**Background**

Molecular biology labs put DNA into bacteria with a short high-voltage pulse. They need a sterile, single-use electroporation cuvette: a small capped vessel that holds the cell suspension between two electrodes and stands in the pulse generators they already own. The maker is a moulder of laboratory disposables.

**Goals**

- A field of at least 20 kV/cm from a 2.5 kV pulse, and within 10% of the design value in every cuvette.
- Fills from 20 to 90 µL. A full fill stays at least 0.5 mm below the top of the electrodes.
- The liquid level can be seen from outside.
- Filled with a 200 µL pipette tip. Emptied with a fine tip, 45 mm long and 0.6 mm across over its last 20 mm.
- The cap closes by feel, without lining up, and a gloved thumb opens it. A straight pull takes 10 to 30 N. It stops splashes but need not be airtight.
- If the sample arcs and boils, the vessel vents below 1 bar.

**Constraints**

- Holder: a square well 12.65 to 13 mm wide and 25 mm deep. Sprung contacts on two opposite sides each touch a strip 8 mm wide, from 4 to 22 mm above its floor, with up to 15 N.
- With the cap on: at most 55 mm tall and 22 mm across, with at least 15 mm of flat side above the holder for the fingers.
- Stands unaided on a 10 degree slope.
- Used from melting ice to 40 °C, wiped outside with ethanol, and gamma sterilised at 25 to 40 kGy.
- 1,000,000 a year, at a factory cost of no more than €0.60 each, pouched and sterilised.
- Labour covers loading and packing only. No cuvette can be adjusted or finished singly by hand.

# The design

**What the pulse, the drop and the holder demand**

The field is voltage over gap, so the gap is the size that matters most. The holder fixes the outside width, and the drop fixes the plate area. The loads are small: 15 N from each contact, up to 30 N on the cap, and the pressure of a boiling sample. The harder problem is to seal metal into a clear vessel a million times a year without hand work.

**Design decisions**

1. **Gap: 1 mm.** At 2.5 kV this gives 25 kV/cm. A 2 mm gap gives only 12.5. A 1.25 mm gap gives exactly 20, so any widening drops it below the target. A 0.8 mm gap leaves the 0.6 mm tip only 0.1 mm a side. I aim to hold the gap within 0.05 mm, which is 5% of the field.

2. **The body is moulded round the electrodes.** The alternative is to mould a box and glue plates to its walls. Those walls need draft: at 0.5 degrees over a 14.5 mm deep well, two walls spread the gap by 2 × 14.5 × tan 0.5° = 0.25 mm, far outside 10%. Glue would also touch the sample and need time to cure. Instead, a parallel steel blade stands between the electrodes in the mould, and each electrode is pressed against it. The blade sets the gap and keeps the working faces bare in the well. The plastic then shrinks onto the metal, which should seal the well; leak tests from ice to 40 °C have yet to show it.

3. **Electrodes: an H section in aluminium 6063-T6.** Each has a contact plate outside, a web, and a working plate at the sample. Its depth is (12.5 − 1)/2 = 5.75 mm. Plastic fills the two channels, each 3.05 mm wide and 3.5 mm deep, and locks the electrode sideways. A solid bar has no such lock and uses more metal: 60 mm² of section against 39. The H is extruded, drawn and sawn, with no machining, which serves the cost aim. Single use makes aluminium acceptable. It stays unanodised, because an oxide coat would insulate it.

4. **Working plate: 1.5 mm thick.** Treated as a beam on the well's ends, 7.5 mm apart and 12.5 mm tall, it bends under 15 N by 15 × 7.5³/(48 × 69,000 × 3.5) = 0.0005 mm. The contacts therefore do not change the gap.

5. **Well: 7.5 mm wide and 14.5 mm deep.** The plates are 10.5 mm wide, which leaves 1 mm of plastic outside their edges in a 12.5 mm column. The well's ends cover 1.5 mm of each plate edge as a seal. Another 7 mm of plate runs below the well's lowest point, with plastic filling the gap there. The well holds about 99.6 µL to the plates' top, so 90 µL stands 9.6/7.5 = 1.3 mm lower. The floor is a V, 2 mm deep, which gathers the last liquid for the fine tip.

6. **A funnel over the plates.** Its two slopes cover the sawn tops of the electrodes, but for a 0.5 mm strip at the outside where the mould holds them, and end flush with the working faces. No sawn end is wetted. The slopes lead a drop from the 200 µL tip into the slot.

7. **Body height: 47 mm.** The holder takes 25 mm, the fingers 15 mm and the cap's skirt 4.8 mm, which makes 44.8 mm. The chamber is 12.5 mm square outside and its bore is 10 mm near the mouth, so its walls are about 1.25 mm.

8. **Body material: clear polycarbonate, in a medical grade that bears gamma.** Cooling by some 125 K round aluminium strains the plastic by about 125 × (68 − 23) × 10⁻⁶ = 0.6%. Polystyrene is clear and cheaper, but it crazes at such strains.

9. **Cap: a round push cap over a round collar.** A square plug in the mouth would need lining up. Pushed 4 mm deep, it would also force 0.4 mL of air into a chamber of about 2 mL. A screw cap needs turning and an unscrewing tool. The round cap goes on at any angle, and its 19.7 mm flared edge stands 3.6 mm outside the flats for a thumb.

10. **Four short beads hold the cap.** They catch the 17.2 mm collar by 0.2 mm a side and rest on a 25 degree ramp below its widest edge. The ramp still spreads them by 0.08 mm when the cap is shut, so they draw the roof onto the rim. Short beads let the skirt bend between them and leave paths for venting. Four notches in the collar's rim, 2 mm wide and 0.3 mm deep, lead steam to these paths while the roof stays down. The chamber's corners have a 1 mm radius, so they reach 8.42 mm from the axis and clear the spread beads at 8.48 mm. Sharp corners would reach 8.84 mm and foul them.

11. **Cap material: LDPE.** I estimate 140 N per mm of spread for the four beads together, so 0.2 mm gives 28 N. On a 25 degree ramp with friction of 0.2, the pull is 28 × tan 36° = 20 N. Polypropylene is about six times as stiff and would pass 100 N. It also suffers under gamma.

12. **Feet: two rails at the base's edges.** They keep the gate, in the 1 mm recess between them, off the bench. A sloped ledge above the 12 mm base leads the 12.5 mm column into the holder.

**Making a million**

- **Electrode:** extruded, drawn to depth within 0.05 mm, sawn, deburred and polished in bulk, then degreased. Corners have a 0.3 mm radius for the die. Both ends are alike, so it cannot be loaded upside down.
- **Body:** injection moulded round warm electrodes. Four stepped pins locate them from below, and slides cover the contact faces. The bore and the well's ends have 0.5 degrees of draft. Four pockets core out the collar.
- **Cap:** injection moulded and stripped off its core. The skirt is about 0.85 mm thick and the roof 1 mm.
- **Bought parts:** none in the cuvette. Pouches and irradiation are bought in.

**From bare metal to sealed pouch**

1. Gauge, wash, dry and preheat the electrodes.
2. Stand each on its two pins, bring in the core and close the slides.
3. Mould the body, draw the slides, strip it off the core and break off the gate.
4. Check gap, insulation and leakage.
5. Press on the cap.
6. Pouch, pack and irradiate.

**Check against the brief**

| Target | Verdict |
|---|---|
| 20 kV/cm, within 10% | 25 nominal, 23.8 at a 1.05 mm gap; the gap's 0.05 mm band is to be tested |
| 90 µL, 0.5 mm below the top | Met: 1.3 mm, or 0.65 mm at a 0.95 mm gap |
| 20 µL fill | Met: it wets about 20 mm² of each plate |
| Level visible | Met, through 2.5 mm of clear plastic at each end of the well |
| Pipette access | Met: the well's lowest point is 37.5 mm below the rim, within the fine tip's 45 mm; the slot is 15 mm deep and at least 0.95 mm wide, for 0.6 mm over 20 mm. The 200 µL tip need only reach the funnel's foot, 22.5 mm down |
| Closes by feel | Met: any angle |
| Opens by thumb, pull 10 to 30 N | To be tested; estimate 13 to 27 N over the moulding scatter |
| Splash-tight | To be tested: the rim's notches may let some drops out, though the collar's pockets lie across their path |
| Vents below 1 bar | To be tested: under a plain rim, steam would have to lift the roof. An estimated 8 N lifts a nominal one, and 8 N/121 mm² = 0.7 bar, but beads tight enough to pull at 27 N instead of 20 add 7 N, and 15 N/121 mm² = 1.2 bar. The rim's four notches need no lift: their 4 × 2 × 0.3 = 2.4 mm² is open from 0 bar, and passes an estimated 0.4 g of steam a second at 1 bar. A burst that outruns them still has to lift the roof, so their size has to be tested with arcing samples |
| Holder fit | Not shown: 0.15 mm of room at 12.5 mm nominal, none at the upper limits; the electrodes must be made shallower, then the fit tested |
| Contact strips | Met: bare from 2.5 to 24 mm up, 9.9 mm of flat width |
| 55 mm tall, 22 mm across | Met: 48 and 19.7 mm |
| 15 mm of flat side | Met: 17.2 mm |
| 10 degree slope | Met: 5.6 mm half-foot under a centre of gravity about 20 mm up tips near 15 degrees |
| Ice to 40 °C, ethanol, gamma | To be tested: ethanol can crack polycarbonate strained by 0.6% round the metal; if it does, the body's plastic must change |
| €0.60 | Not costed; the sum, with pouch and irradiation, is due before release. Sawn extrusion, no adhesive and no gasket serve it |
| No hand finishing | Not shown: machines must gauge the electrodes, break off the gate, check each cuvette and press on the cap, and they are still to be specified |

**Trade-offs and open points**

- If both electrode depths and the gap reach their upper limits together, the width is 12.65 mm and the smallest holder has no clearance left. The width needs gauging, but that only sorts out tight cuvettes: this stays open until the electrode depth is cut.
- The filled channels and funnel wedges are much thicker than the chamber walls, so slight sinks will show.
- The pin holes leave metal bare under the floor, with 5 mm between the two electrodes' holes. The base must be wiped dry after ice, but a wipe can't reach into the holes. They must be closed, or shown to stand 2.5 kV when wet.
- The body is 2 mm taller than a standard 45 mm cuvette, and its collar takes only its own cap.

design.py (build123d, millimetres) builds the pieces and their assembly, and ends with product, the parts list, where each made piece names the folder of its shop programs. Its other words: bodies: what moves as one, the first standing still; joins: how the copies of a body hold; joints: a tree, each at 0 in the pose drawn; holds_by: the pair that keeps a setting, or hand, or load; loose: taken away before the rest moves; flexible: thin and springy; stops: copies that meet at the end of a range; order: each copy with the way it comes from, and how far; show: about six seconds of the product at work; bends: pressed aside as the other moves; yearly: how many are made in a year; spec: the ratings, loads, sizes and flows of such a product; fills: oil, gas, sand, potting or vacuum in a vessel, not drawn; tolerances: datums, sizes and fits that matter, by piece.

FILE: design.py
"""Electroporation cuvette with a push cap: 1 mm gap, 90 microlitres, 25 kV/cm at 2.5 kV."""
from math import radians, tan

from build123d import *


SIDE = 12.5  # mates with the standard cuvette holder, 12.65 to 13 wide
HEIGHT = 47
DRAFT = 0.5
PIN_DRAFT = 2  # in blind holes and pockets
ROOT_R = 0.3

# Base: two foot rails, a floor and a ledge under the electrodes
BASE = 12
BASE_H = 2.2
BASE_R = 0.7
BASE_DRAFT = 3
RAIL_W = 1.9
RAIL_H = 1
LEDGE_H = 0.3
LEDGE_R = 0.7
LEDGE_SLOPE = 30

# Electrodes: an H section of contact plate, web and working plate, extruded and drawn to size
GAP = 1  # the field is the voltage over this gap
ELECTRODE_W = 10.5
ELECTRODE_H = 21.5
ELECTRODE_R = 0.3
CONTACT_T = 1.2
WORKING_T = 1.5
WEB_T = 3.5
DEPTH_BAND = 0.05  # on each electrode's depth, which holds the width across the contacts within 0.1
COLUMN_R = 0.8
ELECTRODE_D = (SIDE - GAP) / 2
ELECTRODE_Z = BASE_H + LEDGE_H
ELECTRODE_TOP = ELECTRODE_Z + ELECTRODE_H
ELECTRODE_PLACES = [Rot(0, 0, turn) * Pos(GAP / 2, 0, ELECTRODE_Z) for turn in (0, 180)]

# Marks of the steel that holds each electrode in the mould: two pins under its web, and a lip over its contact plate
PIN_D = 2
PIN_RISE = 1  # beside the web
LIP_DEPTH = 0.5
LIP_H = 0.4
PIN_X = (GAP / 2 + WORKING_T + SIDE / 2 - CONTACT_T) / 2

# Chamber, funnel and well
CORNER_R = 1
BORE = 10  # at the mouth, as in a standard cuvette; the draft narrows it below
BORE_R = 0.4
MOUTH_LEAD = 0.5
FUNNEL_H = 3.6
FUNNEL_R = 3
THROAT_H = 0.5  # the funnel runs on over the working plates and ends flush with their faces
THROAT_R = 0.5
WELL_W = 7.5
WELL_DEPTH = 14.5  # to the point of the V; 90 microlitres stand 1.3 under the plates' top
WELL_V = 2
WELL_ENTRY = 35  # degrees
THROAT_Z = ELECTRODE_TOP + THROAT_H
WELL_Z = ELECTRODE_TOP - WELL_DEPTH

# Collar that the cap grips, cored out to the chamber's wall thickness
COLLAR_D = 17.2
COLLAR_H = 3
COLLAR_LEAD = 0.4
COLLAR_WALL = 1
RAMP_H = 0.5
RAMP_ANGLE = 25
VENT_W = 2  # notches in the rim, open while the cap is shut
VENT_DEPTH = 0.3
COLLAR_Z = HEIGHT - COLLAR_H

# Ring and stepped panels on the clear faces
RING_D = 6.8
RING_Z = 37.4
RING_W = 0.4
RING_DEPTH = 0.2
PANEL_X = 0.6
PANEL_Z = 38.6
PANEL_SLOPE = 7
PANEL_R = 0.4
PANEL_DEPTH = 0.1
LOW_PANEL_X = (-4.5, 1.3)
LOW_PANEL_Z = (12.5, 20)
LOW_PANEL_SLOPE = 5
LOW_PANEL_DEPTH = 0.05

# Cap: thin polyethylene, round inside and out, so that it goes on at any angle. Its beads draw the roof onto the collar's
# rim, whose notches vent between the beads: it is leak resistant, not airtight. The roof lifts before the beads let go.
CAP_D = 19.2
CAP_H = 5.8
CAP_R = 0.6
CAP_DRAFT = 1
FLARE_D = 19.7
FLARE_H = 0.9
FLARE_LAND = 0.3
FLARE_R = 2
ROOF = 1
SKIRT_BORE = 17.5
BEADS = 4
BEAD_CATCH = 0.2
BEAD_PRELOAD = 0.08  # by which the ramp still spreads the beads when the cap is shut
BEAD_LAND = 0.2
BEAD_LEAD = 20  # degrees
BEAD_ARC = 30  # short, so that the skirt gives by bending between the beads
BEAD_CLIMB = (BEAD_CATCH - BEAD_PRELOAD) / tan(radians(RAMP_ANGLE))
CEILING = CAP_H - ROOF
CAP_Z = HEIGHT - CEILING
CAP_LIFT = 12
HOLDER_DEPTH = 25


def lean(height, degrees=DRAFT):
    """How far a sloping wall moves in over a height."""
    return height * tan(radians(degrees))


def electrode_section():
    """The H, with every corner rounded for the die."""
    with BuildSketch() as section:
        Rectangle(ELECTRODE_D, WEB_T, align=(Align.MIN, Align.CENTER))
        Rectangle(WORKING_T, ELECTRODE_W, align=(Align.MIN, Align.CENTER))
        with Locations((ELECTRODE_D, 0)):
            Rectangle(CONTACT_T, ELECTRODE_W, align=(Align.MAX, Align.CENTER))
        fillet(section.vertices(), ELECTRODE_R)
    return section.sketch


def make_electrode():
    """A length of the H, with its working face at x = 0."""
    with BuildPart() as electrode:
        extrude(electrode_section(), ELECTRODE_H)
    return electrode.part


def mirrored(half):
    """An outline that is symmetric about the upright axis, from its right half."""
    return half + [(-u, z) for u, z in half[::-1] if u]


def sample_room():
    """Mouth, chamber, funnel and well: all that the liquid can reach."""
    funnel_top = ELECTRODE_TOP + FUNNEL_H
    with BuildPart() as room:
        # Drafted bore, and a funnel of two slopes that lead into the gap
        with BuildSketch(Plane.XZ) as funnel:
            Polygon(*mirrored([(GAP / 2, WELL_Z), (GAP / 2, THROAT_Z), (BORE / 2 - lean(HEIGHT - funnel_top), funnel_top),
                               (BORE / 2, HEIGHT)]), align=None)
            fillet(funnel.vertices().group_by(Axis.Y)[2], FUNNEL_R)
            fillet(funnel.vertices().group_by(Axis.Y)[1], THROAT_R)
        extrude(amount=SIDE / 2, both=True)
        with BuildSketch(Plane.YZ):
            Polygon(*mirrored([(BORE / 2 - lean(HEIGHT - WELL_Z), WELL_Z), (BORE / 2, HEIGHT)]), align=None)
        extrude(amount=SIDE / 2, both=True, mode=Mode.INTERSECT)
        fillet(room.edges().filter_by(Plane.XY, reverse=True), BORE_R)
        # Ends of the well: a V floor, drafted sides and sloped entries above the plates
        with BuildSketch(Plane.YZ) as well:
            Polygon(*mirrored([(0, WELL_Z), (WELL_W / 2 - lean(WELL_DEPTH - WELL_V), WELL_Z + WELL_V), (WELL_W / 2, ELECTRODE_TOP),
                               (WELL_W / 2 + lean(HEIGHT - ELECTRODE_TOP, WELL_ENTRY), HEIGHT)]), align=None)
            fillet(well.vertices().sort_by(Axis.Y)[:5], THROAT_R)
        extrude(amount=SIDE / 2, both=True, mode=Mode.INTERSECT)
        # Lead-in at the mouth
        with BuildSketch(Plane.XY.offset(HEIGHT)):
            RectangleRounded(BORE + 2 * MOUTH_LEAD, BORE + 2 * MOUTH_LEAD, BORE_R + 2 * MOUTH_LEAD)
        extrude(amount=-2 * MOUTH_LEAD, taper=45)
    return room.part


def body_outside():
    """The outer form of the body, before the electrodes and the sample room are taken out."""
    front = Plane.XZ.offset(SIDE / 2)
    rim = COLLAR_D / 2
    with BuildPart() as form:
        # Base with the recess between the rails
        with BuildSketch(Plane.XY.offset(BASE_H)):
            RectangleRounded(BASE, BASE, BASE_R)
        extrude(amount=-BASE_H, taper=BASE_DRAFT)
        with BuildSketch(Plane.YZ) as recess:
            Trapezoid(BASE - 2 * RAIL_W, RAIL_H, 90 - BASE_DRAFT, align=(Align.CENTER, Align.MIN))
            fillet(recess.vertices().group_by(Axis.Y)[-1], ROOT_R)
        extrude(amount=SIDE, both=True, mode=Mode.SUBTRACT)
        fillet(form.edges().group_by(Axis.Z)[0], ROOT_R)
        # Ledge, which slopes into the base
        with BuildSketch(Plane.XY.offset(BASE_H)) as ledge:
            RectangleRounded(SIDE, SIDE, LEDGE_R)
        extrude(amount=LEDGE_H)
        extrude(ledge.sketch, amount=-RAIL_H, taper=LEDGE_SLOPE)
        # Column round the electrodes; their contact faces stand proud by their edge radius
        with BuildSketch(Plane.XY.offset(ELECTRODE_Z)):
            RectangleRounded(SIDE - 2 * ELECTRODE_R, SIDE, COLUMN_R)
        extrude(amount=ELECTRODE_H)
        # Chamber
        with BuildSketch(Plane.XY.offset(ELECTRODE_TOP)):
            RectangleRounded(SIDE, SIDE, CORNER_R)
        extrude(amount=COLLAR_Z + RAMP_H - ELECTRODE_TOP)
        # Stepped panel on each clear face
        with BuildSketch(front, front.offset(PANEL_DEPTH - SIDE)) as panel:
            Polygon((PANEL_X, PANEL_Z), (PANEL_X, HEIGHT), (PANEL_X - SIDE, HEIGHT),
                    (PANEL_X - SIDE, PANEL_Z - lean(SIDE, PANEL_SLOPE)), align=None)
            fillet(panel.vertices(), PANEL_R)
        extrude(amount=-PANEL_DEPTH, mode=Mode.SUBTRACT)
        # Fainter panel on the front face, over the plates' edges
        (left, right), (low, high) = LOW_PANEL_X, LOW_PANEL_Z
        rise = lean(right - left, LOW_PANEL_SLOPE)
        with BuildSketch(front) as panel:
            Polygon((left, low), (right, low + rise), (right, high - rise), (left, high), align=None)
            fillet(panel.vertices(), PANEL_R)
        extrude(amount=-LOW_PANEL_DEPTH, mode=Mode.SUBTRACT)
        # Ring on the front face
        with BuildSketch(Plane.XY.offset(RING_Z)):
            with Locations((RING_D / 2, -SIDE / 2)):
                Trapezoid(RING_W, RING_DEPTH, 60, align=(Align.CENTER, Align.MIN))
        revolve(axis=Axis((0, 0, RING_Z), (0, 1, 0)), mode=Mode.SUBTRACT)
        # Collar: a lead-in above and a ramp below for the cap's beads
        top = rim - lean(COLLAR_H - RAMP_H - COLLAR_LEAD, CAP_DRAFT)
        with BuildSketch(Plane.XZ):
            Polygon((0, COLLAR_Z), (rim - lean(RAMP_H, RAMP_ANGLE), COLLAR_Z), (rim, COLLAR_Z + RAMP_H),
                    (top, HEIGHT - COLLAR_LEAD), (top - COLLAR_LEAD, HEIGHT), (0, HEIGHT), align=None)
        revolve(axis=Axis.Z)
        # A pocket in the collar's top beside each flat
        with BuildSketch(Plane.XY.offset(HEIGHT)) as pockets:
            Circle(rim - COLLAR_WALL)
            Rectangle(SIDE, SIDE, mode=Mode.SUBTRACT)
            fillet(pockets.vertices(), ROOT_R)
        extrude(amount=COLLAR_WALL - COLLAR_H, taper=PIN_DRAFT, mode=Mode.SUBTRACT)
        # Notches across the rim, over the pockets, that let steam out under the cap's roof
        for notch in ((COLLAR_D, VENT_W), (VENT_W, COLLAR_D)):
            with BuildSketch(Plane.XY.offset(HEIGHT)):
                Rectangle(*notch)
            extrude(amount=-VENT_DEPTH, taper=PIN_DRAFT, mode=Mode.SUBTRACT)
        # Groove that the mould's lip leaves over each contact plate
        with Locations(*ELECTRODE_PLACES), Locations((ELECTRODE_D, 0, ELECTRODE_H)):
            Box(LIP_DEPTH, ELECTRODE_W - 2 * ELECTRODE_R, 2 * LIP_H, align=(Align.MAX, Align.CENTER, Align.CENTER), mode=Mode.SUBTRACT)
        # Holes that the mould's pins leave in the floor; each pin is stepped under an edge of the web
        with BuildSketch(Plane.XY.offset(RAIL_H)):
            with GridLocations(2 * PIN_X, WEB_T, 2, 2):
                Circle(PIN_D / 2)
        extrude(amount=ELECTRODE_Z + PIN_RISE - RAIL_H, taper=PIN_DRAFT, mode=Mode.SUBTRACT)
    return form.part


def make_body():
    with BuildPart() as body:
        add(body_outside())
        add(sample_room(), mode=Mode.SUBTRACT)
        with Locations(*ELECTRODE_PLACES):
            add(make_electrode(), mode=Mode.SUBTRACT)
    return body.part


def make_cap():
    skirt = CAP_D / 2 + lean(CAP_H - FLARE_H, CAP_DRAFT)
    with BuildPart() as cap:
        # Roof and skirt, flared for the thumb
        with BuildSketch(Plane.XZ) as wall:
            Polygon((FLARE_D / 2, 0), (FLARE_D / 2 - lean(FLARE_LAND, CAP_DRAFT), FLARE_LAND), (skirt, FLARE_H), (CAP_D / 2, CAP_H),
                    (0, CAP_H), (0, CEILING), (SKIRT_BORE / 2, CEILING), (SKIRT_BORE / 2 + lean(CEILING, CAP_DRAFT), 0), align=None)
            for corner, radius in (((FLARE_D / 2, FLARE_LAND), CAP_R), ((skirt, FLARE_H), FLARE_R), ((CAP_D / 2, CAP_H), CAP_R),
                                   ((SKIRT_BORE / 2, CEILING), ROOT_R)):
                fillet(wall.vertices().sort_by_distance(corner)[0], radius)
        revolve(axis=Axis.Z)
        # Beads that press on the collar's ramp
        crest, root = COLLAR_D / 2 - BEAD_CATCH, (SKIRT_BORE + CAP_D) / 4 - ROOT_R
        land = CEILING - COLLAR_H + RAMP_H - BEAD_CLIMB
        for bead in range(BEADS):
            with BuildSketch(Plane.XZ.rotated((0, 0, bead * 360 / BEADS - BEAD_ARC / 2))):
                Polygon((crest, land), (crest, land - BEAD_LAND), (root, land - BEAD_LAND - (root - crest) / lean(1, BEAD_LEAD)),
                        (root, land + (root - crest) / lean(1, RAMP_ANGLE)), align=None)
            revolve(axis=Axis.Z, revolution_arc=BEAD_ARC)
    return cap.part


if __name__ == "__main__":
    body, electrode, cap = make_body(), make_electrode(), make_cap()
    assembly = Compound(children=[
        Location((0, 0, 0)) * body,  # Body-1
        *[place * electrode for place in ELECTRODE_PLACES],  # Electrode
        Location((0, 0, CAP_Z)) * cap,  # Cap-1
    ])

CAP_GRIP = [CAP_D / 2, 0, CAP_Z + CAP_H / 2]
BODY_GRIP = [0, -SIDE / 2, (ELECTRODE_TOP + CAP_Z) / 2]

product = {
    "name": "Electroporation cuvette with push cap",
    "yearly": 1000000,
    "pieces": {
        # A medical grade that bears gamma sterilising
        "Body": {"folder": "body", "material": "PC", "finish": "clear"},
        "Electrode": {"folder": "electrode", "material": "aluminium 6063-T6", "finish": "polished aluminium"},
        # Only the skirt flexes
        "Cap": {"folder": "cap", "material": "LDPE", "finish": "#bb5fc0 translucent plastic", "flexible": True},
    },
    "bodies": {"cuvette": ["Body-1", "Electrode-1", "Electrode-2"], "cap": ["Cap-1"]},
    "joins": [["Body-1", "Electrode-1", "overmould"], ["Body-1", "Electrode-2", "overmould"]],
    # The cap snaps on at any angle, is free after 5 mm, and is often thumbed off at a tilt
    "joints": [{"name": "cap", "type": "slide", "on": "cuvette", "moves": "cap", "at": [0, 0, HEIGHT], "axis": [0, 0, 1],
                "range": [0, CAP_LIFT], "loose": True, "holds_by": ["Cap-1", "Body-1"]}],
    "stops": [{"joint": "cap", "at": 0, "between": ["Cap-1", "Body-1"]}],
    "bends": [["Cap-1", "Body-1"]],  # the collar presses the beads aside
    "order": [
        {"put": ["Electrode-1", "Electrode-2"]},  # into the body's mould
        {"put": ["Body-1"], "from": [0, 0, 1], "travel": HEIGHT},  # not slid on, but moulded round the electrodes
        {"put": ["Cap-1"], "from": [0, 0, 1], "travel": CAP_LIFT},  # washing, pouch and irradiation are left out
    ],
    "show": [
        {"move": {"cap": CAP_LIFT}, "seconds": 2},  # uncap
        {"move": {"cap": CAP_LIFT}, "seconds": 1.5},  # fill
        {"move": {"cap": COLLAR_H}, "seconds": 1.5},  # the beads meet the collar
        {"move": {"cap": 0}, "seconds": 1},  # press home
    ],
    "fills": [{"in": "Body-1", "of": "water", "litres": 90e-6}],
    "tolerances": {"Electrode": {"datums": [[ELECTRODE_D, 0, ELECTRODE_H / 2]],
                                 "features": [{"at": [0, 0, ELECTRODE_H / 2], "place": DEPTH_BAND, "ra": 0.8}]}},
    "spec": {
        "size": [FLARE_D, FLARE_D, CAP_Z + CAP_H],
        "grams": 9,
        "volts": 2500,  # no supply, but the peak of a pulse from an instrument that encloses the cuvette
        "mates": [["Body-1", "cuvette"]],  # the standard's section; the body is 2 taller than its 45
        "wetted": ["Body-1", "Electrode-1", "Electrode-2", "Cap-1"],
        "meets": ["water", "ethanol"],  # ethanol only as a wipe outside
        "range_c": [0, 40],
        "acts": [
            {"act": "lift", "mate": "bench", "from": 0, "to": 30, "grip": "Body-1", "at": BODY_GRIP, "by": ["weight"],
             "curve": [[0, 0.09], [30, 0.09]], "source": "worked"},
            {"act": "push cap off", "joint": "cap", "from": 0, "to": CAP_LIFT, "grip": "Cap-1", "at": CAP_GRIP, "hold": "Body-1",
             "by": [["Cap-1", "Body-1"]], "source": "worked",
             "curve": [[0, 8], [0.25, 20], [0.5, 5], [2.5, 4], [2.6, -3], [3, 0], [CAP_LIFT, 0]]},
            {"act": "fill by pipette", "mate": "tip 200", "from": HEIGHT - THROAT_Z, "to": 0, "hold": "Body-1", "at": [0, 0, THROAT_Z],
             "by": ["the tip touching the funnel"], "curve": [[HEIGHT - THROAT_Z, 0], [FUNNEL_H, 0], [0.5, 0.1], [0, 0.5]], "source": "estimated"},
            {"act": "tap to settle", "mate": "bench", "from": 5, "to": 0, "grip": "Body-1", "at": BODY_GRIP,
             "by": ["the rails meeting the bench"], "curve": [[5, -0.09], [0.1, -0.09], [0, 1]], "source": "estimated"},
            {"act": "push cap on", "joint": "cap", "from": CAP_LIFT, "to": 0, "grip": "Cap-1", "at": [0, 0, CAP_Z + CAP_H], "hold": "Body-1",
             "by": [["Cap-1", "Body-1"]], "source": "worked",
             "curve": [[CAP_LIFT, 0], [3, 0], [2.55, 14], [2.35, 5], [0.3, 6], [0.2, -6], [0.05, -3], [0, 10]]},
            {"act": "push into holder", "mate": "cuvette holder", "from": HOLDER_DEPTH, "to": 0, "grip": "Body-1", "at": BODY_GRIP,
             "by": ["the holder's spring contacts"], "curve": [[HOLDER_DEPTH, 0], [20, 0], [18, 4], [16, 3], [0.2, 3], [0, 8]], "source": "estimated"},
            {"act": "pull from holder", "mate": "cuvette holder", "from": 0, "to": HOLDER_DEPTH, "grip": "Body-1", "at": BODY_GRIP,
             "by": ["the holder's spring contacts"], "curve": [[0, 4], [0.5, 3], [16, 3], [20, 0.1], [HOLDER_DEPTH, 0.1]], "source": "estimated"},
            {"act": "empty by pipette", "mate": "gel-loading tip", "from": HEIGHT - WELL_Z, "to": 0, "hold": "Body-1", "at": [0, 0, WELL_Z],
             "by": ["the tip touching the plates and the V floor"], "source": "estimated",
             "curve": [[HEIGHT - WELL_Z, 0], [WELL_DEPTH, 0], [0.5, 0.1], [0, 0.3]]},
        ],
    },
}
